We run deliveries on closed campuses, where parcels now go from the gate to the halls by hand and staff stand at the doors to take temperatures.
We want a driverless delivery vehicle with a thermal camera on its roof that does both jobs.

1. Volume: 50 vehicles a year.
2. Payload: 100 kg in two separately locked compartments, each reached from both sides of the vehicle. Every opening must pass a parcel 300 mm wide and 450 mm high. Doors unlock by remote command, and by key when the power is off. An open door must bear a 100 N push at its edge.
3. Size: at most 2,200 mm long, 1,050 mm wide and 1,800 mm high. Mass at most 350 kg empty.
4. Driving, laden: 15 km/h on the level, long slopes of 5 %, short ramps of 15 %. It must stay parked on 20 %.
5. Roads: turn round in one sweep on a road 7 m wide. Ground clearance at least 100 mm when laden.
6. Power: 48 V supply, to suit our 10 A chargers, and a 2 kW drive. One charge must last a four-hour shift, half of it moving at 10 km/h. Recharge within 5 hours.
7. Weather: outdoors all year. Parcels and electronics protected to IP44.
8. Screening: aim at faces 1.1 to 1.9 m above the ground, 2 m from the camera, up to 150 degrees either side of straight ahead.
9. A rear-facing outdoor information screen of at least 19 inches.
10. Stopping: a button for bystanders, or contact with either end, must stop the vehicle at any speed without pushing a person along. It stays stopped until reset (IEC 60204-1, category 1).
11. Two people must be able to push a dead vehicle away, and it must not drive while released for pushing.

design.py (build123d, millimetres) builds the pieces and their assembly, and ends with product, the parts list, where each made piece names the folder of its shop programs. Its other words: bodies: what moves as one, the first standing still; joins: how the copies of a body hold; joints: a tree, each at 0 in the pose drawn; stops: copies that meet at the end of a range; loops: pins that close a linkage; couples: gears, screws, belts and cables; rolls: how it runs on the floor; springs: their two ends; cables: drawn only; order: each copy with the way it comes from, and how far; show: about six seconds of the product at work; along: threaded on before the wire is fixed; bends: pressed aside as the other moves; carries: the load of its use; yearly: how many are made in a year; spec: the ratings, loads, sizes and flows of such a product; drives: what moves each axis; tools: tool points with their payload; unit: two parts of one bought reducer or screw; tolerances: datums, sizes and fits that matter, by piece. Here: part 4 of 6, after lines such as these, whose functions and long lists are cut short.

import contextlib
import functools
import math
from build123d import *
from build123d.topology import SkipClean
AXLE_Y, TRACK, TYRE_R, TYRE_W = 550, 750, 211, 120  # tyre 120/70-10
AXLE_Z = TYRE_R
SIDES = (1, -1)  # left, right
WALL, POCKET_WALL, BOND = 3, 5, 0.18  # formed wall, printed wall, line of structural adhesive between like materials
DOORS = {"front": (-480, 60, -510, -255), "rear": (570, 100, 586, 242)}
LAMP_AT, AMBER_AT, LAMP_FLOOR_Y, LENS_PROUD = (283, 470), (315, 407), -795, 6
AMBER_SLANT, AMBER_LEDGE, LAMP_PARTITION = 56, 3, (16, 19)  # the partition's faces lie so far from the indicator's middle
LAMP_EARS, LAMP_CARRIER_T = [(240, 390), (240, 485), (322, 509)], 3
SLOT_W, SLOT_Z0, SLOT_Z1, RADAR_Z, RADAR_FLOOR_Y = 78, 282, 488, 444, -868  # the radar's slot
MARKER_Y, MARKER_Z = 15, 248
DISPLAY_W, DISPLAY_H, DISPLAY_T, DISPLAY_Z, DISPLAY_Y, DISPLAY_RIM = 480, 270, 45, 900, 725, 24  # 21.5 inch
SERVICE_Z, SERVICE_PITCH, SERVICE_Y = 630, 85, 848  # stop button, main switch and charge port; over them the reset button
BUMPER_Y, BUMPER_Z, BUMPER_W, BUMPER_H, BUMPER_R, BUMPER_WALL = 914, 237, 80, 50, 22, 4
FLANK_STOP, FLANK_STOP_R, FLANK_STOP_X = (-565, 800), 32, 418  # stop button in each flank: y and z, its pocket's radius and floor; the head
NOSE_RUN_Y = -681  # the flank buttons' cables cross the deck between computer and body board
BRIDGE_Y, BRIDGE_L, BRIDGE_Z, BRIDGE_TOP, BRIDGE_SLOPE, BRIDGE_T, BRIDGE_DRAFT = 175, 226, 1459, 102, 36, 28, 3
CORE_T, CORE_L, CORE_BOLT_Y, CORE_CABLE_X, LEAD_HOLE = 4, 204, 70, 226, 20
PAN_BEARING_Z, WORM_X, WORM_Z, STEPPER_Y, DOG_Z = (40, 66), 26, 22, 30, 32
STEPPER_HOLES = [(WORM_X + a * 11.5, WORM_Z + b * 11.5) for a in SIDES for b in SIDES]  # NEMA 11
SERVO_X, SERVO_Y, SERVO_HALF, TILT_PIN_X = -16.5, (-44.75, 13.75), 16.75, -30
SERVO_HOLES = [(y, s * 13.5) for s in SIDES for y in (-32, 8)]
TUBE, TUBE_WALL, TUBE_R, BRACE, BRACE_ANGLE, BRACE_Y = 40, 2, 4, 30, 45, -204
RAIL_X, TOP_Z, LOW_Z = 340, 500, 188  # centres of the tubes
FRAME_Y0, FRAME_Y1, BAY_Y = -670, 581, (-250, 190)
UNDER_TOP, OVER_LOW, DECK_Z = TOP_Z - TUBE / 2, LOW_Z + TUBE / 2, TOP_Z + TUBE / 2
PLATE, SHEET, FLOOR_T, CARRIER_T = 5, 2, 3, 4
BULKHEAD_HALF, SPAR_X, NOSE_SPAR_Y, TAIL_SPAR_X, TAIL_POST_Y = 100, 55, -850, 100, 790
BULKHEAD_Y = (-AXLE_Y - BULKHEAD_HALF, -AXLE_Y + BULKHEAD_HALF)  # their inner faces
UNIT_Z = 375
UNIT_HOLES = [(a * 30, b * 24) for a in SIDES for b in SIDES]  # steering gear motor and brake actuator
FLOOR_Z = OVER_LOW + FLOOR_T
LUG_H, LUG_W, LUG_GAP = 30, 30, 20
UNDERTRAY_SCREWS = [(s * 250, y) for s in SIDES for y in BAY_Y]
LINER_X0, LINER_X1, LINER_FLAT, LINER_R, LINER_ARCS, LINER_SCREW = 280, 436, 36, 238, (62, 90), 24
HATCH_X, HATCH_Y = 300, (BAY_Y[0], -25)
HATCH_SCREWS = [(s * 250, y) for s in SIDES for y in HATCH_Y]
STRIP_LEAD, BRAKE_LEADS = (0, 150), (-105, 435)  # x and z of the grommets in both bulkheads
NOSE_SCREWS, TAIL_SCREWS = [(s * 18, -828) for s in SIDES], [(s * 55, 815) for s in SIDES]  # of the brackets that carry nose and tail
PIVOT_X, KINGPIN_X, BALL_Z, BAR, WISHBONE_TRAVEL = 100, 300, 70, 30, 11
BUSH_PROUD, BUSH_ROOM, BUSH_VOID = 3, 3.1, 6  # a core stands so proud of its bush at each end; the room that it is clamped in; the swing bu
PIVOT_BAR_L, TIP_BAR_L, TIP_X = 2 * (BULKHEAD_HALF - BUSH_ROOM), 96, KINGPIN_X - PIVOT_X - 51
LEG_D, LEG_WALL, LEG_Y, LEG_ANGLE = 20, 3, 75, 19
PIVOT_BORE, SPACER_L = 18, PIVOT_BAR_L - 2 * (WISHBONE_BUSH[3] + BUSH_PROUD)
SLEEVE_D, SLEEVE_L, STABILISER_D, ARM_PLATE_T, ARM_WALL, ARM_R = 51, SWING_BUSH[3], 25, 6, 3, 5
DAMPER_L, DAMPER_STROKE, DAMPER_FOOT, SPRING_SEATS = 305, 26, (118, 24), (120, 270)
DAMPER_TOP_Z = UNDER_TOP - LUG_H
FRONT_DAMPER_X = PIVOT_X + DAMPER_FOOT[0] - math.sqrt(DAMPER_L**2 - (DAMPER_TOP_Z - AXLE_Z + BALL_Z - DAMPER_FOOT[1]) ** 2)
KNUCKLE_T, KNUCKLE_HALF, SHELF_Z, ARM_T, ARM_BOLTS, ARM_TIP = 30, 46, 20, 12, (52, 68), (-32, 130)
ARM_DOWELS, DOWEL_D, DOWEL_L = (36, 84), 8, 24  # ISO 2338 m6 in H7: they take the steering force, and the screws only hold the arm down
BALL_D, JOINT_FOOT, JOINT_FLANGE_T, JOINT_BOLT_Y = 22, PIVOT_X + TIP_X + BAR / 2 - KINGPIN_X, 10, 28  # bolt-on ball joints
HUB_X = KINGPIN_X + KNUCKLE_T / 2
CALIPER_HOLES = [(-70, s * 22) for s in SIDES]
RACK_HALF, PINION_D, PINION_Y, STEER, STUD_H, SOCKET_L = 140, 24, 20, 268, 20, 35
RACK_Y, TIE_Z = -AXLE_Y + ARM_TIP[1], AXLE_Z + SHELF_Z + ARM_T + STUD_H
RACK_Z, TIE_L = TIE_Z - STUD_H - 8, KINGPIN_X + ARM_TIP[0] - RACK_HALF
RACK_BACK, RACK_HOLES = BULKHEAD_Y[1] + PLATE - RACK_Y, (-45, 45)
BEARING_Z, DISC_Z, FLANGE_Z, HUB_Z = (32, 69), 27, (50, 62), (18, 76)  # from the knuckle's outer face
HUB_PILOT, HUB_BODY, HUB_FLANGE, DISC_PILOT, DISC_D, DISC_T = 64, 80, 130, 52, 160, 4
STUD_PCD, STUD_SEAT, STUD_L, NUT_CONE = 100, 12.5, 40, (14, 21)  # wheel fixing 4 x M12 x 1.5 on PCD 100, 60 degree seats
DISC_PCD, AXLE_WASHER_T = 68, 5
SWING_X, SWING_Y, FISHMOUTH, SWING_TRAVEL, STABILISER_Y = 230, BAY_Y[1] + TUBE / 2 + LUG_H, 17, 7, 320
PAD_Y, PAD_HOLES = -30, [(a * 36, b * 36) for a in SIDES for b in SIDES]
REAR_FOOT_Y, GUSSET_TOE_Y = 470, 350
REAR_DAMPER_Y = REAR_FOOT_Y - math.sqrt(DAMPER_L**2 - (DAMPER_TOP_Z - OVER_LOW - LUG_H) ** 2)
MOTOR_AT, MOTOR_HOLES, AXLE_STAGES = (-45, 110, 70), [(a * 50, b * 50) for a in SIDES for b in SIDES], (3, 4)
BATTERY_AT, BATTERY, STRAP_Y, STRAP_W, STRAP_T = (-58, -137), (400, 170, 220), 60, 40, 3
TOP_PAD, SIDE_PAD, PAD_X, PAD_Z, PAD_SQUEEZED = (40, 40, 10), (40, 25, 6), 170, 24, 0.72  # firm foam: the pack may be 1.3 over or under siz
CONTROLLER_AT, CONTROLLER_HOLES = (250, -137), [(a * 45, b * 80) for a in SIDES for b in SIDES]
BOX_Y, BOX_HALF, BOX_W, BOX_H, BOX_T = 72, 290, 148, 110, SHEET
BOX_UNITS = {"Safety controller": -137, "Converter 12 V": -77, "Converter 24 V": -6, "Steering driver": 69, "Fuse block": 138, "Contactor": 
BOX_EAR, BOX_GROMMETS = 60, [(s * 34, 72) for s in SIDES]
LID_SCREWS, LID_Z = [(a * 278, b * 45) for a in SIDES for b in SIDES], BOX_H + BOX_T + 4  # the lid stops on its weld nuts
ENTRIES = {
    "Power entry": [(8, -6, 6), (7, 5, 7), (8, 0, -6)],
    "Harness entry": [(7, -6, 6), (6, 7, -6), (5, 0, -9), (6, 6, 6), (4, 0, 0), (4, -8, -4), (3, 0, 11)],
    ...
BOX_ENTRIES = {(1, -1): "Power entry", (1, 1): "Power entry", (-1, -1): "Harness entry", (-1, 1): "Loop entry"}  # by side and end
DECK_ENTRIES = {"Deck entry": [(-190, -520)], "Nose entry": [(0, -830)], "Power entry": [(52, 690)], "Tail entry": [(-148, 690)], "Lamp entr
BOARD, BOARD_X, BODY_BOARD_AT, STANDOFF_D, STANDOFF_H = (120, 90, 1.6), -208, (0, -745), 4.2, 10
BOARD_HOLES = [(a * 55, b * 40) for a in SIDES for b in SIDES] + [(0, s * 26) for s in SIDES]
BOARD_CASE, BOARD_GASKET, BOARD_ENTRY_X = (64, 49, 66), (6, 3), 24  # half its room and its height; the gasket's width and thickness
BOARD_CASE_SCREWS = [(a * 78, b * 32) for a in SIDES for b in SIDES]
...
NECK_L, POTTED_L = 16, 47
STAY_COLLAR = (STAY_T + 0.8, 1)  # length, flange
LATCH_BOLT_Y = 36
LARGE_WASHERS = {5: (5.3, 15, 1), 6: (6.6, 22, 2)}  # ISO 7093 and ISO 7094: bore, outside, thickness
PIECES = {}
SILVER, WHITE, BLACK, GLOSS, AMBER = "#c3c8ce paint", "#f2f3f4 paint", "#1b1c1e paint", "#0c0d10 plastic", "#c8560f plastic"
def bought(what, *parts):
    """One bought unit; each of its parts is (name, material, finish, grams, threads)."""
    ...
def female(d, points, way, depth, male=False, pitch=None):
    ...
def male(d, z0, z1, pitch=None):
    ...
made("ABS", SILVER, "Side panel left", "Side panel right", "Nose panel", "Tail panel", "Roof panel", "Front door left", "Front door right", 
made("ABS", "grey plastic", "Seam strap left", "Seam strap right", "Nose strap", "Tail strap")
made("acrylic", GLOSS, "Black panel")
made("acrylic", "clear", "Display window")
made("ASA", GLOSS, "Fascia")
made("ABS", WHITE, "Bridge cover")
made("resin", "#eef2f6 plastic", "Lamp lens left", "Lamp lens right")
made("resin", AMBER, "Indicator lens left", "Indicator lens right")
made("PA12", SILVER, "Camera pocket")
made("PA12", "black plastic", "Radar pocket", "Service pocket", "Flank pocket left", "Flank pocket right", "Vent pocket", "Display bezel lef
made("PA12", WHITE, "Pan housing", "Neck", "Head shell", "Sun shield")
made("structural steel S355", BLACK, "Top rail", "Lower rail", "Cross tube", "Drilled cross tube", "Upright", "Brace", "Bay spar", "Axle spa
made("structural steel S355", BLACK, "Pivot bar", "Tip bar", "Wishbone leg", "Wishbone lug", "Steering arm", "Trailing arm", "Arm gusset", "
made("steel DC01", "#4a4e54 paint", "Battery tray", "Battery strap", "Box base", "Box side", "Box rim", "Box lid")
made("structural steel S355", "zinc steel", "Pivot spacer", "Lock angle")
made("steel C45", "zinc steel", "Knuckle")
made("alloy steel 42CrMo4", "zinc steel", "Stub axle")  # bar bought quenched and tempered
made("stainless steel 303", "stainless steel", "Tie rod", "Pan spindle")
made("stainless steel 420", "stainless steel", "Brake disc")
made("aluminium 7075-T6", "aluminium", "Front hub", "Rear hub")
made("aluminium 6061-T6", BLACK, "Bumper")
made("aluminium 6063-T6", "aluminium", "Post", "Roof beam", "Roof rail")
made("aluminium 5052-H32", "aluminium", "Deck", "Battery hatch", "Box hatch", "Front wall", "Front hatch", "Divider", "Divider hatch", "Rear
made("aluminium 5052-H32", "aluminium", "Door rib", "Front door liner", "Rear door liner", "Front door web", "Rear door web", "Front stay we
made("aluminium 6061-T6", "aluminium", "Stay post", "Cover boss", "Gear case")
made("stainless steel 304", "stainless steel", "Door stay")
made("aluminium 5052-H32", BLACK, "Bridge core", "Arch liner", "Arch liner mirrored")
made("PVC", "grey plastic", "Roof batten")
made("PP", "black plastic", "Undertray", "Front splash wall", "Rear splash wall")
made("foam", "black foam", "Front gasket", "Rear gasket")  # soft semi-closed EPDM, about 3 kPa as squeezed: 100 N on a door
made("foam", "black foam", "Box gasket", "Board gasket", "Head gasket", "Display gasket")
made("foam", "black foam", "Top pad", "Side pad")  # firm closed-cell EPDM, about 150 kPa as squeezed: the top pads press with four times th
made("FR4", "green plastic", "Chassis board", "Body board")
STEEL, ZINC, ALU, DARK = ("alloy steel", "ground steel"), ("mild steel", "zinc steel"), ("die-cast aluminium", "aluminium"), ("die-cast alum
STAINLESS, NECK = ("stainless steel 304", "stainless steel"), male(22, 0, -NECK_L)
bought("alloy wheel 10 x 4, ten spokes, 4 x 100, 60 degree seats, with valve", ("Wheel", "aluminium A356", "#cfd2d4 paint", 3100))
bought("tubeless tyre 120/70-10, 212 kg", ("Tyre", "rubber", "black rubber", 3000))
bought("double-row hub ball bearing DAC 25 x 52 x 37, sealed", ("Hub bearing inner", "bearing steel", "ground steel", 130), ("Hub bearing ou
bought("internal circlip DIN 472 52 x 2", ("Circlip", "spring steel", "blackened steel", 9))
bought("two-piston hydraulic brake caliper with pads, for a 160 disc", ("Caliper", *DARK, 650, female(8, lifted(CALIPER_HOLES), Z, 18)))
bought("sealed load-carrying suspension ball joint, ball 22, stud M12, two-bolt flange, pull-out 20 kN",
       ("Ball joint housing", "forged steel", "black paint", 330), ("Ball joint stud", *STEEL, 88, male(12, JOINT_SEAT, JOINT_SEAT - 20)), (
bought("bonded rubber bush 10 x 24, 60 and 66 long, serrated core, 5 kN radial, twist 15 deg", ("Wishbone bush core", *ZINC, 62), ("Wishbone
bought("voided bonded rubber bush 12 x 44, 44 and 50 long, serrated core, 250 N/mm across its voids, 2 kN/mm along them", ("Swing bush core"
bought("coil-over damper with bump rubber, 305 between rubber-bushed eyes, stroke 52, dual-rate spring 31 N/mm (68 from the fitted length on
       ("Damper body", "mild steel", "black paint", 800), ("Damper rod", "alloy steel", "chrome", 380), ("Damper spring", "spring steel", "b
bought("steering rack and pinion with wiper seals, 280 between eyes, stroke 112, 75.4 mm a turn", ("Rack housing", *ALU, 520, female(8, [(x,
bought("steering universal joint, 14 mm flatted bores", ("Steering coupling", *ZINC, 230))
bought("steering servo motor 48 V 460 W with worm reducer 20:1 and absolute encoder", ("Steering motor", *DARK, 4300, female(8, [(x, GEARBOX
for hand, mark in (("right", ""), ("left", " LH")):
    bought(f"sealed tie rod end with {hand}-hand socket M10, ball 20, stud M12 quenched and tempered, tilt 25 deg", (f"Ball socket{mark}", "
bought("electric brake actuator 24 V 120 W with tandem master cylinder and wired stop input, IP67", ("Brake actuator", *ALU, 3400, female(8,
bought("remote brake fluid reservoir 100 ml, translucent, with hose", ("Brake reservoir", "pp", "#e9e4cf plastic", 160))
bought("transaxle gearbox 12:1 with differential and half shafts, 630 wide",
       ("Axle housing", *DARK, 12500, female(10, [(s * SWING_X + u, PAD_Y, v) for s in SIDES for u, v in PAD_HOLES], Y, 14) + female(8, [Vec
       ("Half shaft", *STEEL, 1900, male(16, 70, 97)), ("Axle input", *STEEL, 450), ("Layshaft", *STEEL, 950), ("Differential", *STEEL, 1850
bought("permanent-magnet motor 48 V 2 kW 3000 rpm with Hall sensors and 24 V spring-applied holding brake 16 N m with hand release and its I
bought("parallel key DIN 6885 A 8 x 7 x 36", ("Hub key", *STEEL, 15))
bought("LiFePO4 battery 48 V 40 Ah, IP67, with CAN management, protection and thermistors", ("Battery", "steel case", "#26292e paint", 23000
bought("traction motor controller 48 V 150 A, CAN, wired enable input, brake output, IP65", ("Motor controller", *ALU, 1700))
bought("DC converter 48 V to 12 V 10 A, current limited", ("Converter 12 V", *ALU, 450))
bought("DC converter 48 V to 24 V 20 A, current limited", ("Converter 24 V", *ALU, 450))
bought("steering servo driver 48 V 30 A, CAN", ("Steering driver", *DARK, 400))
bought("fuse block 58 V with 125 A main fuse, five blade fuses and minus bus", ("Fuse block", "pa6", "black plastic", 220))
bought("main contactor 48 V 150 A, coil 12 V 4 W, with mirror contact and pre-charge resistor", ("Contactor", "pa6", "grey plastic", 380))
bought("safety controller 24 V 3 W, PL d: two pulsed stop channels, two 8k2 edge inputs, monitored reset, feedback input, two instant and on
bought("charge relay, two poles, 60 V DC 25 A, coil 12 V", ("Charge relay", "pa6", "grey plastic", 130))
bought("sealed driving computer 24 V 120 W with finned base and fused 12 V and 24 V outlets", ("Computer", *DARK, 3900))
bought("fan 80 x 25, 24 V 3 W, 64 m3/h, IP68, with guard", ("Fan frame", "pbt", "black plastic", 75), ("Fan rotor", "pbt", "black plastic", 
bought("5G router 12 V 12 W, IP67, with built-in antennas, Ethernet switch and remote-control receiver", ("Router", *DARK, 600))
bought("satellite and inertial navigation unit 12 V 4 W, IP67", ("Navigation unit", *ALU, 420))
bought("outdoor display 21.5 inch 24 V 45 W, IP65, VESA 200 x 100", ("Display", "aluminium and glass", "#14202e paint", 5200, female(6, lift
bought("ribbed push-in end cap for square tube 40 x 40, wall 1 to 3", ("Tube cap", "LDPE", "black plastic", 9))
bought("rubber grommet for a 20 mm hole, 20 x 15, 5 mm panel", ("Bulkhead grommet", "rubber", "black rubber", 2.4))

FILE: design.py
bought("rubber grommet for a 20 mm hole, 20 x 15, 4 mm panel", ("Core grommet", "rubber", "black rubber", 2.2))
bought("rubber grommet for a 20 mm hole, 3 mm panel, pierced for one cable", ("Cable grommet", "rubber", "black rubber", 3))
bought("rubber grommet for a 20 mm hole, 3 mm panel, pierced for two cables", ("Twin grommet", "rubber", "black rubber", 3))
bought("rubber sealing insert for a 13 mm bore, slit, for two cables", ("Spindle grommet", "rubber", "black rubber", 0.8))
for name, cables in ENTRIES.items():
    bought(f"split multi-cable entry grommet IP65 for a 35 mm hole, 2 mm panel, cables of {', '.join(str(d) for d, _, _ in cables)}", (name, "rubber", "black rubber", 8))
bought("self-adhesive rubber strip 10 x 5, 226 long", ("Foot strip", "rubber EPDM", "#8d9196 rubber", 13))
for name, grams in (("Jamb bead", 17), ("Rib bead", 18), ("Sill bead", 20), ("Web bead", 7), ("Nose bead", 57), ("Tail bead", 58), ("Locker bead", 52)):
    bought(f"elastic polyurethane panel adhesive, {name.lower()} 4 thick", (name, "polyurethane rubber", "black rubber", grams))
bought("self-adhesive stand-off cable clip with latch, for cables to 9", ("Cable clip", "pa6", "black plastic", 1.4))
bought("vehicle camera 12 V 2 W, IP67, neck M22", ("Front camera", *DARK, 70, NECK))
bought("wide-angle reversing camera 12 V 2 W, IP67, neck M22", ("Rear camera", *DARK, 70, NECK))
bought("ultrasonic range sensor 12 V 0.5 W, 0.15 to 3 m, IP67, neck M22", ("Ultrasonic sensor", "pbt", "black plastic", 45, NECK))
bought("millimetre-wave radar 12 V 4 W, IP67, neck M22", ("Radar", "pbt", "#3c444e plastic", 230, NECK))
bought("LED head lamp 12 V 5 W, IP67, neck M22", ("Head lamp", "aluminium and pc", "white plastic", 70, NECK))
bought("LED indicator bar 54 x 16, 12 V 2 W, IP67, neck M22", ("Indicator lamp", "pc", AMBER, 45, NECK))
bought("LED indicator lamp 12 V 2 W, IP67, neck M22", ("Rear indicator", "pc", AMBER, 40, NECK))
bought("LED tail and stop lamp 12 V 3 W with an outlet for the indicator, IP67, neck M22", ("Tail lamp", "pc", "#a51414 plastic", 110, NECK))
bought("emergency stop button 22 mm, 40 mm mushroom, 2 NC with positive opening, each with its own potted leads, IP67", ("Stop button body", "pa6", "#e8c400 plastic", 42, NECK), ("Stop button head", "pa6", "red plastic", 14))
bought("piezo push button 22 mm, 1 NO, IP68", ("Reset button", "aluminium", "#2c5aa0 paint", 20, NECK))
bought("battery main switch 48 V 200 A, potted leads, IP67, neck M22", ("Main switch", "pa6", "black plastic", 130, NECK), ("Main switch knob", "pa6", "red plastic", 20))
bought("charge socket 58 V 25 A with cap, pilot pins and plug switch, potted leads, IP67, neck M22", ("Charge port", "pa6", "#2c5aa0 plastic", 65, NECK))
bought("satellite antenna 150 mm, stud M16", ("Antenna base", *DARK, 280, male(16, 0, -NECK_L)), ("Antenna dome", "asa", "white plastic", 120))
bought("self-adhesive amber reflector 84 x 14", ("Side reflector", "acrylic", AMBER, 5))
bought("cranked hinge 60, stainless, rated 1 kN", ("Hinge fixed leaf", *STAINLESS, 92, female(5, [(x, -HINGE_HALF, z) for x, z in FIXED_LEAF_HOLES], Y, 7)), ("Hinge moving leaf", *STAINLESS, 118))
bought("knob cam lock 19 x 25, cam 22 x 4", ("Lock barrel", "zinc die-cast", "chrome", 85, male(19, 0, -25)), ("Lock plug", "zinc die-cast", "chrome", 28), ("Lock cam", *ZINC, 13))
bought("gear-motor slam latch 12 V 8 W, 80 N, stroke 12, sprung, reversible guarded bolt, with door switch, IP65", ("Latch case", *ZINC, 190), ("Latch bolt", *STAINLESS, 38))
bought("flanged spacer sleeve 6 x 8 x 3.8, flange 14, stainless", ("Stay collar", *STAINLESS, 1.6))
bought("sealed ball bearing 6804-2RS, 20 x 32 x 7", ("Pan bearing inner", "bearing steel", "ground steel", 6), ("Pan bearing outer", "bearing steel", "ground steel", 12))
bought("lip seal 22 x 35 x 7", ("Pan seal", "rubber NBR", "black rubber", 6))
bought("worm reducer set 50:1, module 0.8, the worm on its shaft", ("Worm wheel", "bronze", "bronze", 115, female(4, [(-16, 0, DOG_Z)], X, 6)), ("Worm", *STEEL, 32))
bought("sealed ball bearing 688-2RS, 8 x 16 x 5", ("Worm bearing inner", "bearing steel", "ground steel", 1.3), ("Worm bearing outer", "bearing steel", "ground steel", 2.7))
bought("shim ring DIN 988 14 x 20 x 0.5", ("Worm shim", *STEEL, 0.6))
bought("set screw with dog point ISO 4028 M4 x 8", ("Set screw", "alloy steel", "blackened steel", 0.6, male(4, 0, -6)))
bought("stepper motor NEMA 11 x 51, 12 V, 0.12 N m, with built-in bus driver", ("Stepper", "laminated steel", "black paint", 160, female(2.5, [(x - WORM_X, z - WORM_Z, 0) for x, z in STEPPER_HOLES], -Z, 5)), ("Stepper rotor", *STEEL, 45))
bought("Hall home sensor 12 V, self-adhesive", ("Home sensor", "abs", "black plastic", 6))
bought("capsule slip ring 12.9 x 40 with leads: 100 Mbit Ethernet, 2 rings of 5 A and 4 of 2 A", ("Slip ring body", *ALU, 14), ("Slip ring shaft", "pbt", "black plastic", 9))
bought("keyed cable plug and socket M12, IP67, in a self-adhesive holder", ("Lead plug", "pa6", "black plastic", 30))
bought("sealed bus servo 12 V, 10.6 N m stall, absolute encoder, IP68", ("Tilt servo", *DARK, 155, female(2.5, [(SERVO_X, y, z) for y, z in SERVO_HOLES], X, 6)), ("Tilt horn", *ALU, 10, female(3, [(CHEEK_X, y, z) for y, z in HORN_HOLES], -X, 4)))
bought("network camera module 12 V 3 W, 4 MP, with a powered port for a thermal core", ("Face camera", *DARK, 55))
bought("thermal camera core 12 V 2 W, 384 x 288", ("Thermal camera", *DARK, 75))
bought("glass window 30 x 2", ("Glass window", "glass", "clear", 3.5))
bought("germanium window 30 x 2", ("Germanium window", "glass", "#3a3632 paint", 7.5))
bought("shoulder screw 10 x 30, M8, ISO 7379, zinc flake coated", ("Damper bolt", "alloy steel 12.9", "zinc steel", 35, male(8, -30, -43)))
bought("shoulder screw 6 x 16, M5, ISO 7379, zinc flake coated", ("Tilt pin", "alloy steel 12.9", "zinc steel", 7.3, male(5, -16, -25.5)))
for d in (5, 6):
    bought(f"hexagon weld nut DIN 929 M{d}", (f"Weld nut M{d}", "mild steel S235", BLACK, 0.8 * (d - 3), female(d, [(0, 0, 0)], Z, d - 1)))
bought("blind rivet nut M6, countersunk head, knurled, sheet 1.5-4.5, steel", ("Rivet nut", *ZINC, 3.7, female(6, [(0, 0, -8)], -Z, 7)))
bought("panel nut M22 x 1.5", ("Panel nut", *ZINC, 9, female(22, [(0, 0, 0)], Z, 5)))
bought("hammer nut for profile 30, slot 8, M6, steel", ("Slot nut", *ZINC, 3.2, female(6, [(0, 0, 1.6)], -Z, 5.8)))
bought("safety contact strip with 8k2 end resistor, self-adhesive, 860 long", ("Contact strip", "rubber EPDM", "black rubber", 190))
bought("hardened hub washer 16.2 x 35 x 5", ("Axle washer", *STEEL, 30))
bought("large washer ISO 7093, 17 x 50 x 3", ("Antenna washer", *ZINC, 41))
bought("large washer ISO 7093, 5.3 x 15 x 1", ("Large washer M5", *ZINC, 1.2))
bought("large washer ISO 7094, 6.6 x 22 x 2", ("Large washer M6", *ZINC, 5.4))
bought("press-in wheel stud M12 x 1.5 x 40, headed and knurled, class 10.9", ("Wheel stud", "alloy steel 10.9", "zinc steel", 43, male(12, -11, -STUD_L, 1.5)))
bought("closed wheel nut M12 x 1.5 with 60 degree cone, class 10", ("Wheel nut", "alloy steel", "chrome", 36, female(12, [(0, 0, -6)], Z, 23, pitch=1.5)))
bought("thin nut M10, left-hand thread", ("Jam nut M10 LH", *ZINC, 5.5, female(10, [(0, 0, 0)], Z, 5)))
bought("cam lock nut M19 x 1", ("Barrel nut", *ZINC, 4, female(19, [(0, 0, 0)], Z, 4)))
for name, standard in {"Jam nut M10": "ISO4035 M10", "Jam nut M16": "ISO4035 M16", "Dowel": f"ISO2338 {DOWEL_D}x{DOWEL_L}", "Tilt insert": "INSERT M5x10", "Home magnet": "MAGNET 6x3", "Clinch nut": "CLINCH M6", "Standoff": "STANDOFF M3x10"}.items():
    PIECES[name] = {"bought": standard}
PIECES["Circlip"]["flexible"] = True


# ================================================================ places, in the order of assembly
PLACES, BODIES, JOINS, JOINTS, LOOPS, SPRINGS, BENDS, STOPS, DRIVES, ORDER = {}, {"frame": []}, [], [], [], [], [], [], [], []
benches = [ORDER]
SCREWS = {"Cap": "ISO4762 M", "Button": "ISO7380 M", "Hex": "ISO4017 M", "Tapping": "TAPPING "}


def point(place, p=(0, 0, 0)):
    return (place * Pos(Vector(p))).position


def way_of(place, way=Z):
    return point(place, way) - place.position


def copy_of(name, place, body="frame"):
    PLACES.setdefault(name, []).append(place)
    copy = f"{name}-{len(PLACES[name])}"
    BODIES.setdefault(body, []).append(copy)
    return copy


def step(names, way=None, travel=60, **more):
    benches[-1].append({"put": names, **({"from": list(way), "travel": travel} if way is not None else {}), **more})
    return names


def join(copy, others, how):
    JOINS.extend([copy, other, how] for other in others)


def put(name, place, way=None, travel=60, body="frame", on=(), how="weld", **more):
    """Fits one copy, and joins it to the copies that it is put on."""
    copy = step([copy_of(name, place, body)], way, travel, **more)[0]
    join(copy, on, how)
    return copy


def unit(parts, place, way=None, travel=60, **more):
    """Fits a bought unit; parts gives each part's body."""
    return step([copy_of(name, place, body) for name, body in parts.items()], way, travel, **more)


def fasten(name, points, head, travel, body="frame", place=Location(), then=()):
    """Fits equal round parts, their z along head; points and head are given in place, and then is the rest of their way out."""
    copies, way = [copy_of(name, place * at(p, head), body) for p in points], way_of(place, head)
    return step(copies, path=[list(way * travel), *then]) if then else step(copies, way, travel)


def screws(kind, d, length, points, head, body="frame", place=Location(), room=2, then=()):
    name = f"{kind} screw {d}x{length}"
    PIECES[name] = {"bought": f"{SCREWS[kind]}{d}x{length}"}
    return fasten(name, points, head, length + room, body, place, then)


def lock_nuts(d, points, head, body="frame", place=Location(), then=()):
    PIECES[f"Lock nut M{d}"] = {"bought": f"ISO7040 M{d}"}
    return fasten(f"Lock nut M{d}", points, head, 2 * d, body, place, then)


def screws_on_washers(kind, d, length, points, head, then=()):
    fasten(f"Large washer M{d}", points, head, 10, then=then)
    screws(kind, d, length, [Vector(p) + head * LARGE_WASHERS[d][2] for p in points], head, then=then)


def clinch_nuts(sheet, points, head, place):
    join(sheet, fasten("Clinch nut", points, head, 10, place=place), "press")  # the sheet flows into the nut's undercut


def clips(host, points, out, crosswise, then=()):
    """Sticks cable clips on a face of the host."""
    join(host, step([copy_of("Cable clip", at(p, out, crosswise)) for p in points], path=[list(out * 25), *then]), "glue")


@contextlib.contextmanager
def group(name, way=None, travel=60, **more):
    """What is put inside is built aside, and then fitted as one."""
    benches.append([])
    yield
    steps = benches.pop()
    benches[-1].append({"group": name, "steps": steps})
    step([f"@{name}"], way, travel, **more)


def joint(name, kind, on, where, axis, **more):
    JOINTS.append({"name": name, "type": kind, "on": on, "moves": name, "at": list(where), "axis": list(axis), **more})
    return name


def along_x(x, y, z, up=1):
    return at((x, y, z), X, -up * Y)


def across(y, side=1):
    """For a plate drawn in x and z that has its face at y: on the left it lies before that face, on the right behind."""
    return at((0, y, 0), -side * Y, side * X)


HAND = {1: "left", -1: "right"}

# Machine screws and studs without a lock nut get medium thread locker.
# ---- the chassis is MIG welded, then powder coated
with group("chassis"):
    rails = [put("Top rail", at((RAIL_X, FRAME_Y0, TOP_Z), Y))]
    cross = {y: put("Drilled cross tube" if y in (*HATCH_Y, REAR_DAMPER_Y) else "Cross tube", along_x(-CROSS_L / 2, y, TOP_Z), Z, on=rails) for y in (*BULKHEAD_Y, *HATCH_Y, REAR_DAMPER_Y, POST_Y[2])}
    rails.append(put("Top rail", at((-RAIL_X, FRAME_Y0, TOP_Z), Y), -X, on=cross.values()))
    lower_rails, tail_posts, trusses = [], [], {}
    for s, rail in zip(SIDES, rails):
        beam = put("Damper beam", at((s * FRONT_DAMPER_X, BULKHEAD_Y[0] + TUBE / 2, TOP_Z), Y), Z, on=[cross[y] for y in BULKHEAD_Y])
        for t in SIDES:
            put("Damper lug", at((s * FRONT_DAMPER_X, -AXLE_Y + t * LUG_GAP / 2, DAMPER_TOP_Z), t * Y, t * X), -Z, on=[beam])
            put("Damper lug", at((s * SWING_X + t * LUG_GAP / 2, REAR_DAMPER_Y, DAMPER_TOP_Z), t * X, -t * Y), -Z, on=[cross[REAR_DAMPER_Y]])
        truss = trusses[s] = [put("Upright", Pos(s * RAIL_X, y, OVER_LOW) * Rot(0, 0, 180 * (y > 0)), -Z, on=[rail]) for y in BAY_Y]
        truss.append(put("Brace", at((s * RAIL_X, BRACE_Y, OVER_LOW), (0, sin(BRACE_ANGLE), cos(BRACE_ANGLE)), Z), -Z, on=[rail]))
        lower_rails.append(put("Lower rail", at((s * RAIL_X, BAY_Y[0] - TUBE / 2, LOW_Z), Y, -s * Z), -Z, on=truss))
        spar = put("Tail spar", at((s * TAIL_SPAR_X, FRAME_Y1, TOP_Z), Y), Y, on=[cross[POST_Y[2]]])
        tail_posts.append(put("Tail post", Pos(s * TAIL_SPAR_X, TAIL_POST_Y, OVER_LOW + CARRIER_T), -Z, on=[spar]))
    bay_tubes = [put("Drilled cross tube", along_x(-CROSS_L / 2, y, LOW_Z, -1), -Z, on=lower_rails) for y in BAY_Y]
    for s in SIDES:
        for t in SIDES:
            put("Pivot lug", at((s * SWING_X + t * (SLEEVE_L / 2 + BUSH_ROOM), SWING_Y, LOW_Z), t * X, -t * Z), Y, on=bay_tubes[1:])
    spars = [put("Bay spar", at((s * SPAR_X, BULKHEAD_Y[1] + PLATE, LOW_Z), Y), -Z, on=bay_tubes[:1]) for s in SIDES]
    bulkheads = [put("Bulkhead", across(BULKHEAD_Y[1] + PLATE), -Z, 400, on=[*spars, cross[BULKHEAD_Y[1]]])]
    spars = [put("Axle spar", at((s * SPAR_X, BULKHEAD_Y[0], LOW_Z), Y), -Y, on=bulkheads) for s in SIDES]
    bulkheads.append(put("Bulkhead", across(BULKHEAD_Y[0]), -Y, on=[*spars, cross[BULKHEAD_Y[0]]]))
    spars = [put("Nose spar", at((s * SPAR_X, NOSE_SPAR_Y, LOW_Z), Y), -Y, on=bulkheads[1:]) for s in SIDES]
    put("Bumper carrier", Pos(0, -BUMPER_Y, OVER_LOW), Z, on=spars)
    put("Bumper carrier", Rot(0, 0, 180) * Pos(0, -BUMPER_Y, OVER_LOW), -Z, on=tail_posts)
    floor = put("Bay floor", Pos(0, 0, OVER_LOW), on=bay_tubes, path=[[0, 0, 20], [0, 490, 0], [800, 0, 0]])
    for d, points in FLOOR_NUTS.items():
        join(floor, fasten(f"Weld nut M{d}", lifted(points, OVER_LOW), -Z, 50), "weld")
for s, rail in zip(SIDES, lower_rails):
    for y, out in zip(BAY_Y, (-Y, Y)):
        join(rail, fasten("Tube cap", [Vector(s * RAIL_X, y, LOW_Z) + out * TUBE / 2], out, 20), "press")
for y, inward in zip(BULKHEAD_Y[::-1], (-Y, Y)):
    fasten("Bulkhead grommet", [(x, y, z) for x, z in (STRIP_LEAD, BRAKE_LEADS)], inward, 12)
for y, runs in TUBE_CLIPS.items():
    clips(cross[y], [(x, y, UNDER_TOP) for run in runs for x in RUNS[run]], -Z, X, [[0, 100, 0], [0, 0, -400]] if y > 0 else ())
clips(trusses[-1][0], [(TUBE / 2 - RAIL_X, BAY_Y[0], z) for z in SIDE_RUN_Z], X, Z)
clips(trusses[1][1], [(RAIL_X - TUBE / 2, BAY_Y[1], z) for z in LANE_Z], -X, Z)


def damper(name, foot, head, axis, arm):
    """A coil-over between an arm and the frame, on two shoulder screws."""
    foot, head = Vector(foot), Vector(head)
    place = at(foot, head - foot, axis.cross(head - foot))
    rod = joint(f"{name} damper rod", "hinge", "frame", head, axis)
    body = joint(f"{name} damper", "slide", rod, foot, way_of(place), range=[-DAMPER_STROKE, DAMPER_STROKE])
    parts = unit({"Damper body": body, "Damper rod": rod, "Damper spring": rod, "Bump rubber": rod}, place, -way_of(place), 40)
    BENDS.append([parts[3], parts[0]])
    SPRINGS.append({"copy": parts[2], "from": [rod, list(point(place, Z * SPRING_SEATS[1]))], "to": [body, list(point(place, Z * SPRING_SEATS[0]))]})
    LOOPS.append({"between": [body, arm], "at": list(foot), "axis": list(axis)})
    damper_bolt(head, axis, "frame")


def damper_bolt(eye, axis, body):
    fasten("Damper bolt", [Vector(eye) + axis * (LUG_GAP / 2 + PLATE)], axis, 45, body)
    lock_nuts(8, [Vector(eye) - axis * (LUG_GAP / 2 + PLATE)], -axis, body)


# ---- front suspension
knuckles = {}
for s in SIDES:
    foot = (s * (PIVOT_X + DAMPER_FOOT[0]), -AXLE_Y, AXLE_Z - BALL_Z + DAMPER_FOOT[1])
    lower, upper, knuckle = [f"{HAND[s]} {name}" for name in ("lower wishbone", "upper wishbone", "knuckle")]
    for level, arm in ((1, upper), (-1, lower)):
        place = at((s * PIVOT_X, -AXLE_Y, AXLE_Z + level * BALL_Z), Z, s * X)
        joint(arm, "hinge", "frame", place.position, -s * Y, range=[-WISHBONE_TRAVEL, WISHBONE_TRAVEL])
        if arm == lower:
            damper(f"{HAND[s]} front", foot, (s * FRONT_DAMPER_X, -AXLE_Y, DAMPER_TOP_Z), Y, lower)
        with group(arm, s * X if arm == upper else -Z, 100):
            bar = put("Pivot bar", place * at(-Y * PIVOT_BAR_L / 2, Y), body=arm)
            legs = [put("Wishbone leg", place * at((BAR / 2, t * LEG_Y, 0), (cos(LEG_ANGLE), -t * sin(LEG_ANGLE), 0), X), s * X, body=arm, on=[bar]) for t in SIDES]
            tip = put("Tip bar", place * Pos(TIP_X, 0, 0), s * X, body=arm, on=legs)
            for y in (-LUG_GAP / 2, LUG_GAP / 2 + PLATE) if arm == lower else ():
                put("Wishbone lug", place * at((DAMPER_FOOT[0], y, DAMPER_FOOT[1]), -Y), Z, body=arm, on=[tip])
            put("Pivot spacer", place * at(-Y * SPACER_L / 2, Y), Y, PIVOT_BAR_L)
            for t in SIDES:
                seat = place * at(t * Y * PIVOT_BAR_L / 2, -t * Y)
                join(bar, unit({"Wishbone bush core": "frame", "Wishbone bush": arm}, seat, -way_of(seat), 75)[1:], "press")
        for t in SIDES:  # tightened at ride height
            screws("Hex", 10, 90, [t * Y * (BULKHEAD_HALF + PLATE)], t * Y, place=place)
    damper_bolt(foot, Y, lower)
    centre = Vector(s * KINGPIN_X, -AXLE_Y, AXLE_Z)
    knuckles[s] = joint(knuckle, "ball", lower, centre - Z * BALL_Z, Z, range={"tilt": [-12, 12], "lean": [-12, 12], "turn": sorted([-24 * s, 30 * s])})
    LOOPS.append({"between": [upper, knuckle], "type": "ball", "at": list(centre + Z * BALL_Z), "axis": [0, 0, 1]})
    with group(knuckle, s * X, 120):  # knuckle and steering arm were reamed together, and come as a numbered pair
        upright = put("Knuckle", at(centre, X), body=knuckle)
        put("Stub axle", at(centre + s * X * KNUCKLE_T / 2, s * X), s * X, body=knuckle, on=[upright], how="press")
        fasten("Axle washer", [centre - s * X * KNUCKLE_T / 2], -s * X, 30, knuckle)
        lock_nuts(16, [centre - s * X * (KNUCKLE_T / 2 + AXLE_WASHER_T)], -s * X, knuckle)
        join(upright, fasten("Dowel", [centre + (0, y, SHELF_Z + ARM_T - DOWEL_L) for y in ARM_DOWELS], Z, 20, knuckle), "press")
        put("Steering arm", at(centre + Z * (SHELF_Z + ARM_T * (s < 0)), s * Z, s * X), Z, body=knuckle)
        screws("Cap", 8, 30, [centre + (0, y, SHELF_Z + ARM_T) for y in ARM_BOLTS], Z, knuckle)
        for t, arm in zip(SIDES, (upper, lower)):
            _, ball, boot = unit({"Ball joint housing": arm, "Ball joint stud": knuckle, "Ball joint boot": arm}, at(centre + t * Z * BALL_Z, t * Z, s * X), t * Z, 30)
            BENDS.append([boot, ball])
    screws("Cap", 10, 25, [centre + (s * (JOINT_FOOT + JOINT_FLANGE_T), t * JOINT_BOLT_Y, BALL_Z) for t in SIDES], s * X, upper)
    screws("Cap", 10, 25, [centre + (s * (JOINT_FOOT + JOINT_FLANGE_T), t * JOINT_BOLT_Y, -BALL_Z) for t in SIDES], s * X, lower)

# ---- steering
pinion_at = Vector(0, RACK_Y + PINION_Y, RACK_Z)
steering = joint("steering", "hinge", "frame", pinion_at, Z, range=[-STEER, STEER])
RACK_RATIO = math.radians(PINION_D / 2)
rack = joint("rack", "slide", "frame", (0, RACK_Y, RACK_Z), X, range=[-STEER * RACK_RATIO, STEER * RACK_RATIO])
step([copy_of("Rack housing", Pos(0, RACK_Y, RACK_Z)), copy_of("Rack", Pos(0, RACK_Y, RACK_Z), rack), copy_of("Rack pinion", Pos(pinion_at), steering)], Y, 80)
screws("Cap", 8, 16, [(x, BULKHEAD_Y[1], RACK_Z) for x in RACK_HOLES], -Y, room=45)
put("Steering coupling", Pos(pinion_at), Z, 25, steering)
unit({"Steering motor": "frame", "Steering output": steering}, Pos(0, pinion_at.Y, UNIT_Z), path=[[0, 0, 25], [0, 250, 0], [0, 0, 250]])
screws("Cap", 8, 16, [(x, BULKHEAD_Y[1], UNIT_Z + z) for x, z in UNIT_HOLES], -Y)
DRIVES.append({"joint": steering, "by": ["Steering motor-1", "Steering output-1"], "rated": 20, "peak": 25, "speed": 900})  # 1.46 N m x 20 x 0.7; the driver limits the peak to spare the linkage
for s in SIDES:
    ends = [Vector(s * (RACK_HALF + k * TIE_L), RACK_Y, TIE_Z) for k in (0, 1)]
    link = joint(f"{HAND[s]} tie rod", "ball", rack, ends[0], s * X, range={"tilt": [-20, 20], "lean": [-20, 20], "turn": [-10, 10]})
    LOOPS.append({"between": [link, knuckles[s]], "type": "ball", "at": list(ends[1]), "axis": [0, 0, 1]})
    with group(link, Z, 20):
        put("Tie rod", at((ends[0] + ends[1]) / 2 - s * X * TIE_ROD_L / 2, s * X), body=link)
        for end, inward, body, hand in zip(ends, (s * X, -s * X), (rack, knuckles[s]), ("", " LH")):
            fasten(f"Jam nut M10{hand}", [end + inward * (SOCKET_L + 5)], -inward, 25, link)
            unit({f"Ball socket{hand}": link, f"Ball stud{hand}": body}, at(end, Z, inward), -inward, 20)
put("Brake actuator", Pos(0, BULKHEAD_Y[0] - PLATE, UNIT_Z), -Y)
screws("Cap", 8, 16, [(x, BULKHEAD_Y[0], UNIT_Z + z) for x, z in UNIT_HOLES], Y)

# ---- rear axle on its trailing arms
# The voided bushes let it roll 1.5 degrees each way, 20 from wheel to wheel; the joint gives only its swing
swing = joint("rear suspension", "hinge", "frame", (0, SWING_Y, LOW_Z), X, range=[-SWING_TRAVEL, SWING_TRAVEL])
wheels = {(s, end): joint(f"{HAND[s]} {name} wheel", "hinge", swing if end > 0 else knuckles[s], (s * TRACK / 2, end * AXLE_Y, AXLE_Z), X) for end, name in ((1, "rear"), (-1, "front")) for s in SIDES}
axle = Pos(0, AXLE_Y, AXLE_Z)
motor = axle * at(MOTOR_AT, -X)
lay = axle * at((0, MOTOR_AT[1] / 2, MOTOR_AT[2] / 2), X)
traction, layshaft, rotor = [joint(name, "hinge", swing, place.position, X) for name, place in (("traction", axle), ("layshaft", lay), ("traction rotor", motor))]
DRIVES.append({"joint": traction, "by": ["Traction stator-1", "Traction rotor-1"], "rated": 72, "peak": 185, "speed": 1500, "brake": True})  # 6.4 N m, and 16.5 at 120 A, x 12 x 0.94
for s in SIDES:
    damper(f"{HAND[s]} rear", (s * SWING_X, REAR_FOOT_Y, OVER_LOW + LUG_H), (s * SWING_X, REAR_DAMPER_Y, DAMPER_TOP_Z), -s * X, swing)
with group("rear axle", -Z, 300):
    stabiliser = put("Stabiliser tube", at((TUBE / 2 - SWING_X, STABILISER_Y, LOW_Z), X), body=swing)
    for s in SIDES:
        arm, eye = put("Trailing arm", at((s * SWING_X, SWING_Y + FISHMOUTH, LOW_Z), Y), s * X, body=swing, on=[stabiliser]), at((s * (SWING_X - SLEEVE_L / 2), SWING_Y, LOW_Z), s * X)
        sleeve = put("Pivot sleeve", eye, -Y, body=swing, on=[arm])
        pad = put("Axle plate", axle * at((s * SWING_X, PAD_Y, 0), -Y), Y, body=swing, on=[arm])
        for x in (LUG_GAP / 2, -LUG_GAP / 2 - PLATE):
            put("Arm gusset", at((s * SWING_X + x, REAR_FOOT_Y, OVER_LOW + LUG_H), X), Z, body=swing, on=[arm, pad])
        join(sleeve, unit({"Swing bush core": "frame", "Swing bush": swing}, eye, s * X)[1:], "press")
    step([copy_of("Axle housing", axle, swing), copy_of("Axle input", motor, rotor), copy_of("Layshaft", lay, layshaft), copy_of("Differential", axle * at((0, 0, 0), X), traction), *[copy_of("Half shaft", axle * at((s * HUB_X, 0, 0), s * X), wheels[s, 1]) for s in SIDES]], Y, 100)
    screws("Cap", 10, 20, [(s * SWING_X + u, PAD_Y - ARM_PLATE_T, v) for s in SIDES for u, v in PAD_HOLES], -Y, swing, axle)
    release = joint("brake release", "hinge", swing, point(motor, Z * 220), way_of(motor), range=[0, 40], holds_by=["Parking brake-1", "Brake lever-1"])
    unit({"Traction stator": swing, "Traction rotor": rotor, "Parking brake": swing, "Brake lever": release, "Release switch": swing}, motor, -X, 35)
    for spot in lifted(MOTOR_HOLES, 12):
        screws("Cap", 8, 25, [spot], Z, swing, motor)
for s in SIDES:
    cheek = SLEEVE_L / 2 + BUSH_ROOM + ARM_PLATE_T
    screws("Hex", 12, 80, [(s * (SWING_X + cheek), SWING_Y, LOW_Z)], s * X)  # tightened at ride height
    lock_nuts(12, [(s * (SWING_X - cheek), SWING_Y, LOW_Z)], -s * X)
    damper_bolt((s * SWING_X, REAR_FOOT_Y, OVER_LOW + LUG_H), -s * X, swing)

# ---- hubs and brakes
for (s, end), wheel in wheels.items():
    place, carrier = at((s * HUB_X, end * AXLE_Y, AXLE_Z), s * X), swing if end > 0 else knuckles[s]
    if end > 0:
        put("Hub key", place, Y, 10, wheel)
    with group(f"{wheel} hub", s * X, 100):
        boss = put("Rear hub" if end > 0 else "Front hub", place, body=wheel)
        if end < 0:
            inner, outer = unit({"Hub bearing inner": carrier, "Hub bearing outer": wheel}, place, s * X)
            join(outer, [boss], "press")
            put("Circlip", place * Pos(0, 0, BEARING_Z[1]), s * X, 15, wheel)
        join(boss, fasten("Wheel stud", circle_of(STUD_PCD, FLANGE_Z[0]), -Z, STUD_L + 5, wheel, place), "press")
        fasten("Brake disc", [(0, 0, DISC_Z)], -Z, 20, wheel, place)
        screws("Button", 6, 16, circle_of(DISC_PCD, DISC_Z - DISC_T, 45), -Z, wheel, place)
    fasten("Axle washer", [(0, 0, BEARING_Z[1])], Z, 30, wheel if end > 0 else carrier, place)
    lock_nuts(16, [(0, 0, BEARING_Z[1] + AXLE_WASHER_T)], Z, wheel if end > 0 else carrier, place)
    put("Caliper", place, -Y, 60, carrier)
    grip = 10 if end > 0 else KNUCKLE_T
    screws("Cap", 8, grip + 15, lifted(CALIPER_HOLES, -grip), -Z, carrier, place)


def board_on(name, sheet, place):
    """A board on self-clinching standoffs in a sheet whose far face is z = 0 of place."""
    join(sheet, step([copy_of("Standoff", place * Pos(*p)) for p in BOARD_HOLES], -way_of(place), 15), "press")  # clinched
    put(name, place * Pos(0, 0, STANDOFF_H), way_of(place), 30)
    screws("Cap", 3, 6, lifted(BOARD_HOLES, STANDOFF_H + BOARD[2]), Z, place=place)


def box_entry(side, end):
    y, z = BOX_GROMMETS[0]
    return at((side * BOX_HALF, BOX_Y + end * y, FLOOR_Z + z), side * X, side * Y)


# ---- battery bay
battery, box = Pos(*BATTERY_AT, FLOOR_Z), Pos(0, BOX_Y, FLOOR_Z)
chassis_board = box * Pos(BOARD_X, 0) * Rot(0, 0, 90)
with group("battery tray", Z, 320):
    tray = put("Battery tray", battery * Rot(0, 0, 90))
    for s in SIDES:
        join(tray, fasten("Side pad", [(t * PAD_X, s * BATTERY_ROOM[1], PAD_Z) for t in SIDES], -s * Y, 20, place=battery), "glue")
place = battery * Pos(0, 0, SHEET)
with group("battery", Z, 320):
    pack = put("Battery", place)
    join(pack, fasten("Top pad", [(a * PAD_X, b * STRAP_Y, BATTERY[2]) for a in SIDES for b in SIDES], Z, 20, place=place), "glue")
    for s in SIDES:
        join(pack, fasten("Side pad", [(s * BATTERY[0] / 2, t * STRAP_Y, PAD_Z) for t in SIDES], s * X, 20, place=place), "glue")
for s in SIDES:
    put("Battery strap", place * Pos(0, s * STRAP_Y), Z, 320)
screws("Button", 6, 16, lifted(STRAP_BOLTS, SHEET + STRAP_T), Z, place=battery)
put("Motor controller", Pos(*CONTROLLER_AT, FLOOR_Z), Z, 320)
screws("Cap", 5, 12, lifted(shifted(CONTROLLER_HOLES, CONTROLLER_AT), FLOOR_Z + 3), Z)

with group("electrical box", path=[[0, 0, 30], [0, 22, 0], [0, 0, 290]]):  # welded tight, then powder coated
    base = put("Box base", box)
    walls = [put("Box side", box * across(-s * BOX_W / 2, s), -s * Y, on=[base]) for s in SIDES]
    rim = put("Box rim", box * Pos(0, 0, BOX_H), Z, on=[base, *walls])
    join(rim, fasten("Weld nut M5", lifted(LID_SCREWS, BOX_H + BOX_T), Z, 10, place=box), "weld")
    put("Box gasket", box * Pos(0, 0, BOX_H + BOX_T), Z, on=[rim], how="glue")
    board_on("Chassis board", base, chassis_board)
    for (side, end), name in BOX_ENTRIES.items():
        put(name, box_entry(side, end), side * X, 10, on=[base], how="press")
for name, x in BOX_UNITS.items():
    put(name, box * Pos(x, 0, BOX_T), Z, 320)
screws("Cap", 5, 14, lifted(BOX_UNIT_SCREWS, BOX_T + 3), Z, place=box)
for y, way, wall in zip(BAY_Y, (-1, 1), ("Front splash wall", "Rear splash wall")):
    place = across(y + way * TUBE / 2, -way)
    put(wall, place, X, 800)
    screws("Tapping", 4.8, 13, lifted(SPLASH_SCREWS, SHEET), Z, place=place)
put("Undertray", Pos(0, 0, LOW_Z - TUBE / 2 - SHEET), -Z)
screws("Tapping", 4.8, 13, lifted(UNDERTRAY_SCREWS, LOW_Z - TUBE / 2 - SHEET), -Z)

# ---- deck and upper frame
with group("deck", Z):
    deck = put("Deck", Pos(0, 0, DECK_Z))
    board_on("Body board", deck, Pos(*BODY_BOARD_AT, DECK_Z))
    for s, (x, y) in zip(SIDES, FANS):  # they draw the nose's air through the computer's fins, and blow it out below
        unit({"Fan frame": "frame", "Fan rotor": joint(f"{HAND[s]} fan", "hinge", "frame", (x, y, DECK_Z - FAN_T / 2), Z)}, Pos(x, y, DECK_Z - FAN_T), -Z)
    screws("Tapping", 4.2, 32, lifted(FAN_SCREWS, DECK_Z - FAN_T), -Z)
screws("Tapping", 4.8, 13, lifted(DECK_SCREWS, LOCKER_Z), Z)
put("Battery hatch", Pos(0, 0, LOCKER_Z), Z)
screws("Tapping", 4.8, 13, lifted(HATCH_SCREWS, LOCKER_Z + SHEET), Z)


def slot_nut(face, out, groove, travel):
    """A hammer nut under the point face of a profile; it slides in along the groove."""
    put("Slot nut", at(Vector(face) - out * LIP, out, groove), groove, travel)


def on_door(s, door, spot, z):
    return Vector(s * spot[0], DOORS[door][0] + door_way(door) * spot[1], z)


jambs, locker_walls = {}, []
for (y, way), post_y, wall in zip(PORTALS, POST_Y, ("Front wall", "Divider", "Rear wall")):
    for s in SIDES:
        put("Post", Pos(s * RAIL_X, post_y, LOCKER_Z), Z)
        screws("Cap", 8, 25, [(s * RAIL_X, post_y, DECK_Z - TUBE_WALL)], -Z, room=50)
        slot_nut((s * FACE_X, post_y, FACE_SCREW_Z), s * X, Z, 720)
        for z in JAMB_SCREW_Z:
            slot_nut((s * RAIL_X, y + way * SHEET, z), -way * Y, Z, PORTAL_Z + 10 - z)
    with group(f"{wall} beam", Z):
        beam = put("Roof beam", at((PROFILE / 2 - RAIL_X, post_y, PORTAL_Z - PROFILE / 2), X))
        for s in SIDES if wall != "Divider" else ():
            slot_nut((s * ROOF_RAIL_X, post_y, PORTAL_Z), Z, s * X, 70)
    place = across(y + way * SHEET, way)
    with group(wall, -way * Y):
        sheet = put(wall, place)
        if wall == "Divider":
            clinch_nuts(sheet, lifted(DIVIDER_SCREWS), -Z, place)
        else:
            clinch_nuts(sheet, lifted(hatch_screws("front" if way > 0 else "rear"), SHEET), Z, place)
    locker_walls.append(sheet)
    for s in SIDES:
        jambs[s, wall] = put("Latch jamb" if wall == "Divider" else "Hinge jamb", across(y + (s - way) * RIB_T / 2, s), -way * Y)
    screws("Button", 6, 16, [(s * RAIL_X, y - way * RIB_T, z) for s in SIDES for z in JAMB_SCREW_Z], -way * Y)
sills, latches = {}, {}
for s in SIDES:
    face = put("Locker face", at((s * FACE_X - SHEET * (s < 0), 0, 0), X), s * X, 100)
    locker_walls.append(face)
    screws("Button", 8, 50, [(s * (FACE_X + SHEET), y, PORTAL_Z - PROFILE / 2) for y in POST_Y], s * X)
    screws("Button", 6, 10, [(s * (FACE_X + SHEET), y, FACE_SCREW_Z) for y in POST_Y], s * X)
    sills[s] = put("Sill bracket", at((0, SILL_Y, 0), Z, s * X), s * X)
    screws("Tapping", 4.8, 13, [(s * (RAIL_X + TUBE / 2 + SHEET), SILL_Y + t * SILL_SCREW, LOW_Z) for t in SIDES], s * X)
    for door in DOORS:
        way = door_way(door)
        put(f"{door.title()} gasket", at((s * (FACE_X + SHEET) - GASKET_T * (s < 0), 0, 0), X), s * X, on=[face], how="glue")
        place = at((s * LATCH_X, PILLAR_Y - way * RIB_T / 2, LATCH_Z), Z, -way * X)
        latch = joint(f"{HAND[s]} {door} latch", "slide", "frame", point(place, (0, LATCH_BOLT_Y, 0)), Z, range=[0, LATCH_STROKE])
        bevel_out = place * Pos(0, LATCH_BOLT_Y) * Rot(0, 0, 180 * (s == way)) * Pos(0, -LATCH_BOLT_Y)
        latches[s, door] = step([copy_of("Latch case", place), copy_of("Latch bolt", bevel_out, latch)], s * X)
        screws("Cap", 4, 30, [(x, LATCH_GRIP, z) for x, z in LATCH_HOLES], Y, place=place, room=30)
        DRIVES.append({"joint": latch, "by": latches[s, door], "rated": 80, "peak": 110, "speed": 30})
put("Locker bead", Pos(0, 0, LOCKER_Z), on=[deck, locker_walls[0], *locker_walls[2:]], how="glue", in_place="poured")

# ---- the way to the fuses: lid, box hatch and divider hatch go in and come out through the doors
out_of_bay = [[0, 0, 340], [0, -300, 0], [800, 0, 0]]
put("Box lid", box * at((0, 0, LID_Z), Z, Y), path=[[0, 0, 30], [0, 22, 0], *out_of_bay])
screws("Cap", 5, 12, lifted(LID_SCREWS, LID_Z + BOX_T), Z, place=box, then=out_of_bay)
put("Box hatch", Pos(0, 0, LOCKER_Z), path=[[0, 180, 0], [0, 0, 170], [800, 0, 0]])
for points, y in zip(BOX_HATCH_SCREWS, (-100, 50)):
    screws("Tapping", 4.8, 13, lifted(points, LOCKER_Z + SHEET), Z, then=[[0, y, 170], [800, 0, 0]])
divider, out_of_locker = across(PORTALS[1][0]), [[0, -30, 0], [0, -120, 35], [800, 0, 0]]
put("Divider hatch", divider, path=out_of_locker)
screws("Button", 6, 10, lifted(DIVIDER_SCREWS, HATCH_T), Z, place=divider, then=out_of_locker)

# ---- equipment bays: cable entries, body board's case, computer and display
for name, points in DECK_ENTRIES.items():
    join(deck, fasten(name, lifted(points, LOCKER_Z), Z, 10), "press")
clips(deck, [(x, NOSE_RUN_Y, LOCKER_Z) for x in (-280, -110, 110, 280)], Z, Y)
board_case = Pos(*BODY_BOARD_AT, LOCKER_Z)
put("Board gasket", board_case, Z, on=[deck], how="glue")
with group("board case", Z):
    case = put("Board case", board_case)
    join(case, fasten("Board entry", [(s * BOARD_ENTRY_X, 0, BOARD_CASE[2]) for s in SIDES], Z, 10, place=board_case), "press")
screws("Tapping", 4.8, 16, lifted(BOARD_CASE_SCREWS, BOARD_EAR_H), Z, place=board_case)
for name, (x, _) in DECK_UNITS.items():
    put(name, Pos(x, DECK_UNIT_Y, LOCKER_Z), Z, 100)
put("Brake reservoir", Pos(*RESERVOIR_AT, LOCKER_Z), Z, 100)
screws("Tapping", 4.8, 13, lifted(DECK_UNIT_SCREWS, LOCKER_Z + 3), Z)
hatches = {end: across(y + way * (SHEET + HATCH_T), way) for end, (y, way) in zip(WALL_HATCHES, PORTALS[::2])}
through_door = {"front": [[0, 300, 0], [0, 0, 35], [800, 0, 0]], "rear": [[0, -280, 0], [800, 0, 0]]}
put("Front hatch", hatches["front"], path=[[0, 20, 0], [0, 0, 5], *through_door["front"]])
screen = at((0, PORTALS[2][0] - SHEET, DISPLAY_Z), Y)
with group("rear hatch", path=through_door["rear"]):
    put("Display", at((0, DISPLAY_Y, DISPLAY_Z), Y))
    put("Display bracket", screen, -Y)
    screws("Button", 6, 12, lifted(VESA_HOLES, DISPLAY_Y - PORTALS[2][0]), -Z, place=screen)
    put("Rear hatch", hatches["rear"], -Y)
    screws("Button", 6, 16, lifted(DISPLAY_FEET, -HATCH_T), -Z, place=screen)
    lock_nuts(6, lifted(DISPLAY_FEET, SHEET), Z, place=screen)
for end, place in hatches.items():
    screws("Button", 6, 10, lifted(hatch_screws(end)), -Z, place=place, then=through_door[end])


def lay_bead(name, width, y, side, on, body="frame"):
    return put(name, across(y + side * width / 2, side), body=body, on=[on], how="glue", in_place="poured")


# ---- liners and doors; each door is bonded in a jig that holds its ribs to its skin
for s, end in wheels:
    place = at((s * RAIL_X, end * AXLE_Y, UNDER_TOP), Z, -end * X)
    put("Arch liner mirrored" if s == end else "Arch liner", place, s * X, 190)
    screws("Tapping", 4.8, 13, [(0, t * LINER_SCREW, -SHEET) for t in SIDES], -Z, place=place)
for s in SIDES:
    for door in DOORS:
        (hinge_y, lock_y, _, _), way, leaf = DOORS[door], door_way(door), f"{HAND[s]} {door} door"
        hinges = [at((s * HINGE_X, hinge_y, z), s * way * Z, s * X) for z in HINGE_Z]
        lock, rib_y = lock_place(s, lock_y - way * LOCK_IN, way), (hinge_y + way * (HINGE_HALF + RIB_T / 2), lock_y - way * LOCK_RIB_IN)
        with group(leaf, s * X, 150, aside={latches[s, door][1]: [0, 0, LATCH_STROKE]}):
            outer = put(f"{door.title()} door {HAND[s]}", Location(), body=leaf)
            ribs = [put("Door rib", across(y + s * RIB_T / 2, s), -s * X, body=leaf, on=[lay_bead("Rib bead", RIB_T, y, s, outer, leaf)], how="glue") for y in rib_y]
            put("Lock angle", lock * at((-LOCK_SEAT, 0, LOCK_ANGLE_Z), Y, X), way * Y, body=leaf, on=[outer], how="glue")
            screws("Cap", 5, 12, [(LOCK_ANGLE_T - LOCK_SEAT, v, LOCK_ANGLE_Z - u) for u, v in LOCK_ANGLE_HOLES], X, leaf, lock)
            barrel = unit({"Lock barrel": leaf, "Lock plug": f"{leaf} lock"}, lock, way_of(lock), 40)
            fasten("Barrel nut", [(0, 0, LOCK_ANGLE_Z - LOCK_ANGLE_T)], -Z, 40, leaf, lock)
            cam = put("Lock cam", lock, -way_of(lock), 20, f"{leaf} lock")
            low_bead = lay_bead("Web bead", WEB_BEAD_L, sum(rib_y) / 2, s, outer, leaf)
            webs = [put(f"{door.title()} {name} web", at((0, hinge_y, z + WEB_T * (s != way)), s * way * Z, s * X), -s * X, body=leaf, on=on, how="glue") for name, z, on in (("door", LOW_WEB_Z, [low_bead, *ribs]), ("stay", STAY_Z, ribs))]
            put(f"{door.title()} door liner", at((s * DOOR_LINER_X - SHEET * (s < 0), 0, 0), X), -s * X, body=leaf, on=ribs + webs, how="glue")
            for place in hinges:
                unit({"Hinge fixed leaf": "frame", "Hinge moving leaf": leaf}, place, -way * Y)
                screws("Cap", 5, 14, [(x, 1, z) for x, z in MOVING_LEAF_HOLES], -Y, leaf, place)
        screws_on_washers("Cap", 5, 16, [(s * x, hinge_y - way * (HINGE_HALF + RIB_T), z) for x, z in JAMB_HINGE_SCREWS], -way * Y)
        joint(leaf, "hinge", "frame", hinges[0].position, -way_of(hinges[0]), range=[0, DOOR_SWING], after={f"{HAND[s]} {door} latch": LATCH_STROKE}, holds_by=[latches[s, door][1], cam])
        joint(f"{leaf} lock", "hinge", leaf, lock.position, -s * way * way_of(lock), range=[0, 90], holds_by=barrel)
        ear, post = [on_door(s, door, spot, STAY_Z - STAY_COLLAR[0]) for spot in (STAY_EAR, STAY_PIN)]
        stay = joint(f"{leaf} stay", "hinge", leaf, ear, Z)
        clear = [[-s * 140, 0, 0], [0, -way * 25, 0], [0, 0, 300]]
        put("Stay post", Pos(post.X, post.Y, STAY_Z), Z, 100)
        bar = put("Door stay", at(ear + Z * 0.1, Z, post - ear), body=stay, path=[[0, 0, -5], *clear])
        for spot, body in ((ear, leaf), (post, "frame")):
            collars = fasten("Stay collar", [spot], -Z, 10, body, then=clear)
            screws("Button", 6, 20, [spot - Z * STAY_COLLAR[1]], -Z, body, then=clear)
        lock_nuts(6, [(ear.X, ear.Y, STAY_Z + WEB_T)], Z, leaf, then=clear)
        LOOPS.append({"between": [stay, "frame"], "type": "slot", "at": list(post), "axis": [0, 0, 1], "along": list((post - ear).normalized())})
        STOPS.append({"joint": leaf, "at": DOOR_SWING, "between": [bar, *collars]})

# ---- ceiling, bedded in sealant all round; roof rails; side panels
ceiling = put("Ceiling", Pos(0, 0, PORTAL_Z), Z, on=locker_walls, how="glue")
for (wall, runs), y in zip(PORTAL_CLIPS.items(), POST_Y):
    if wall == "Front wall":
        clips(locker_walls[0], [(x, PORTALS[0][0], WALL_CLIP_Z) for run in runs for x in RUNS[run]], -Y, X)
    else:
        clips(ceiling, [(x, y, CEILING_Z) for run in runs for x in RUNS[run]], Z, X)
sides, straps = [], []
for s in SIDES:
    put("Roof rail", at((s * ROOF_RAIL_X, POST_Y[0] - PROFILE / 2, CEILING_Z + PROFILE / 2), Y), Z)
    for t in (-1, 1):
        slot_nut((s * ROOF_RAIL_X, BRIDGE_Y + t * CORE_BOLT_Y, CEILING_Z + PROFILE), Z, Y, 490)
    for length, places in ((40, POST_Y[::2]), (45, STAY_POST_Y)):
        screws_on_washers("Button", 6, length, [(s * ROOF_RAIL_X, y, CEILING_Z + PROFILE) for y in places], Z)
    beads = [lay_bead("Jamb bead", RIB_T, y - way * RIB_T / 2, s, jambs[s, wall]) for wall, (y, way) in zip(PORTAL_CLIPS, PORTALS)]
    beads.append(lay_bead("Sill bead", SILL_W, SILL_Y, s, sills[s]))
    with group(f"{HAND[s]} side", s * X, 150):
        sides.append(put(f"Side panel {HAND[s]}", Location(), on=beads, how="glue"))
        straps.append(put(f"Seam strap {HAND[s]}", Location(), -s * X, on=sides[-1:], how="glue"))
        put(f"Flank pocket {HAND[s]}", Location(), -s * X, on=sides[-1:], how="glue")
        spot, k = Vector(s * FLANK_STOP_X, *FLANK_STOP), SIDES.index(s) + 1
        flank_stop = joint(f"{HAND[s]} stop button", "slide", "frame", spot, -s * X, range=[0, 5], holds_by=[f"Stop button body-{k}", f"Stop button head-{k}"])
        unit({"Stop button body": "frame", "Stop button head": flank_stop}, at(spot, s * X), s * X, 90)
        fasten("Panel nut", [spot - s * X * POCKET_WALL], -s * X, 50)
        put("Side reflector", on_hull((0, MARKER_Y, MARKER_Z), s * X) * Pos(0, 0, BOND / 2), s * X, 20, on=sides[-1:], how="glue")


def necked(floor, units, bracket=0):
    """Fits units, each (parts, x, z), to a pocket's floor; their nuts also clamp a bracket of that thickness."""
    out = math.copysign(1, floor) * Y
    for parts, x, z in units:
        unit(parts if isinstance(parts, dict) else {parts: "frame"}, at((x, floor, z), out), out, 90)
        fasten("Panel nut", [Vector(x, floor, z) - out * (POCKET_WALL + bracket)], -out, 50)


def pocket_with(name, panel, floor, units=()):
    put(name, Location(), -math.copysign(1, floor) * Y, on=[panel], how="glue")
    necked(floor, units)


# ---- nose, tail and roof, bonded on the straps with methacrylate; the seams are then filled and painted over
with group("nose", -Y, 300):
    nose = put("Nose panel", Location())
    cross_straps = [put("Nose strap", Location(), Y, on=[nose], how="glue")]
    pocket_with("Radar pocket", nose, RADAR_FLOOR_Y)
    with group("nose bracket", Y):
        clinch_nuts(put("Nose bracket", at(NOSE_BRACKET_AT, Z, Y)), lifted(NOSE_SCREWS, NOSE_BRACKET_AT.Z + CARRIER_T), Z, Location())
    necked(RADAR_FLOOR_Y, [("Radar", 0, RADAR_Z)], CARRIER_T)
    for s in SIDES:
        put(f"Lamp housing {HAND[s]}", Location(), Y, on=[nose], how="glue")
        with group(f"{HAND[s]} lamp", Y):
            put("Lamp carrier", across(LAMP_FLOOR_Y + LAMP_CARRIER_T * (s > 0), s))
            for name, (x, z) in (("Head lamp", LAMP_AT), ("Indicator lamp", AMBER_AT)):
                put(name, at((s * x, LAMP_FLOOR_Y, z), -Y, (s * cos(AMBER_SLANT), 0, sin(AMBER_SLANT))), -Y, 20)
                fasten("Panel nut", [(s * x, LAMP_FLOOR_Y + LAMP_CARRIER_T, z)], Y, 20)
        screws("Tapping", 2.9, 13, [(s * x, LAMP_FLOOR_Y + LAMP_CARRIER_T, z) for x, z in LAMP_EARS], Y)
        for name in ("Lamp lens", "Indicator lens"):
            put(f"{name} {HAND[s]}", Location(), -Y, on=[nose], how="glue")
screws_on_washers("Button", 6, 16, lifted(NOSE_SCREWS, OVER_LOW), -Z)
stop_button = joint("stop button", "slide", "frame", (0, SERVICE_Y, SERVICE_Z), -Y, range=[0, 5], holds_by=["Stop button body-3", "Stop button head-3"])
main_switch = joint("main switch", "hinge", "frame", (SERVICE_PITCH, SERVICE_Y, SERVICE_Z), Y, holds_by=["Main switch-1", "Main switch knob-1"])
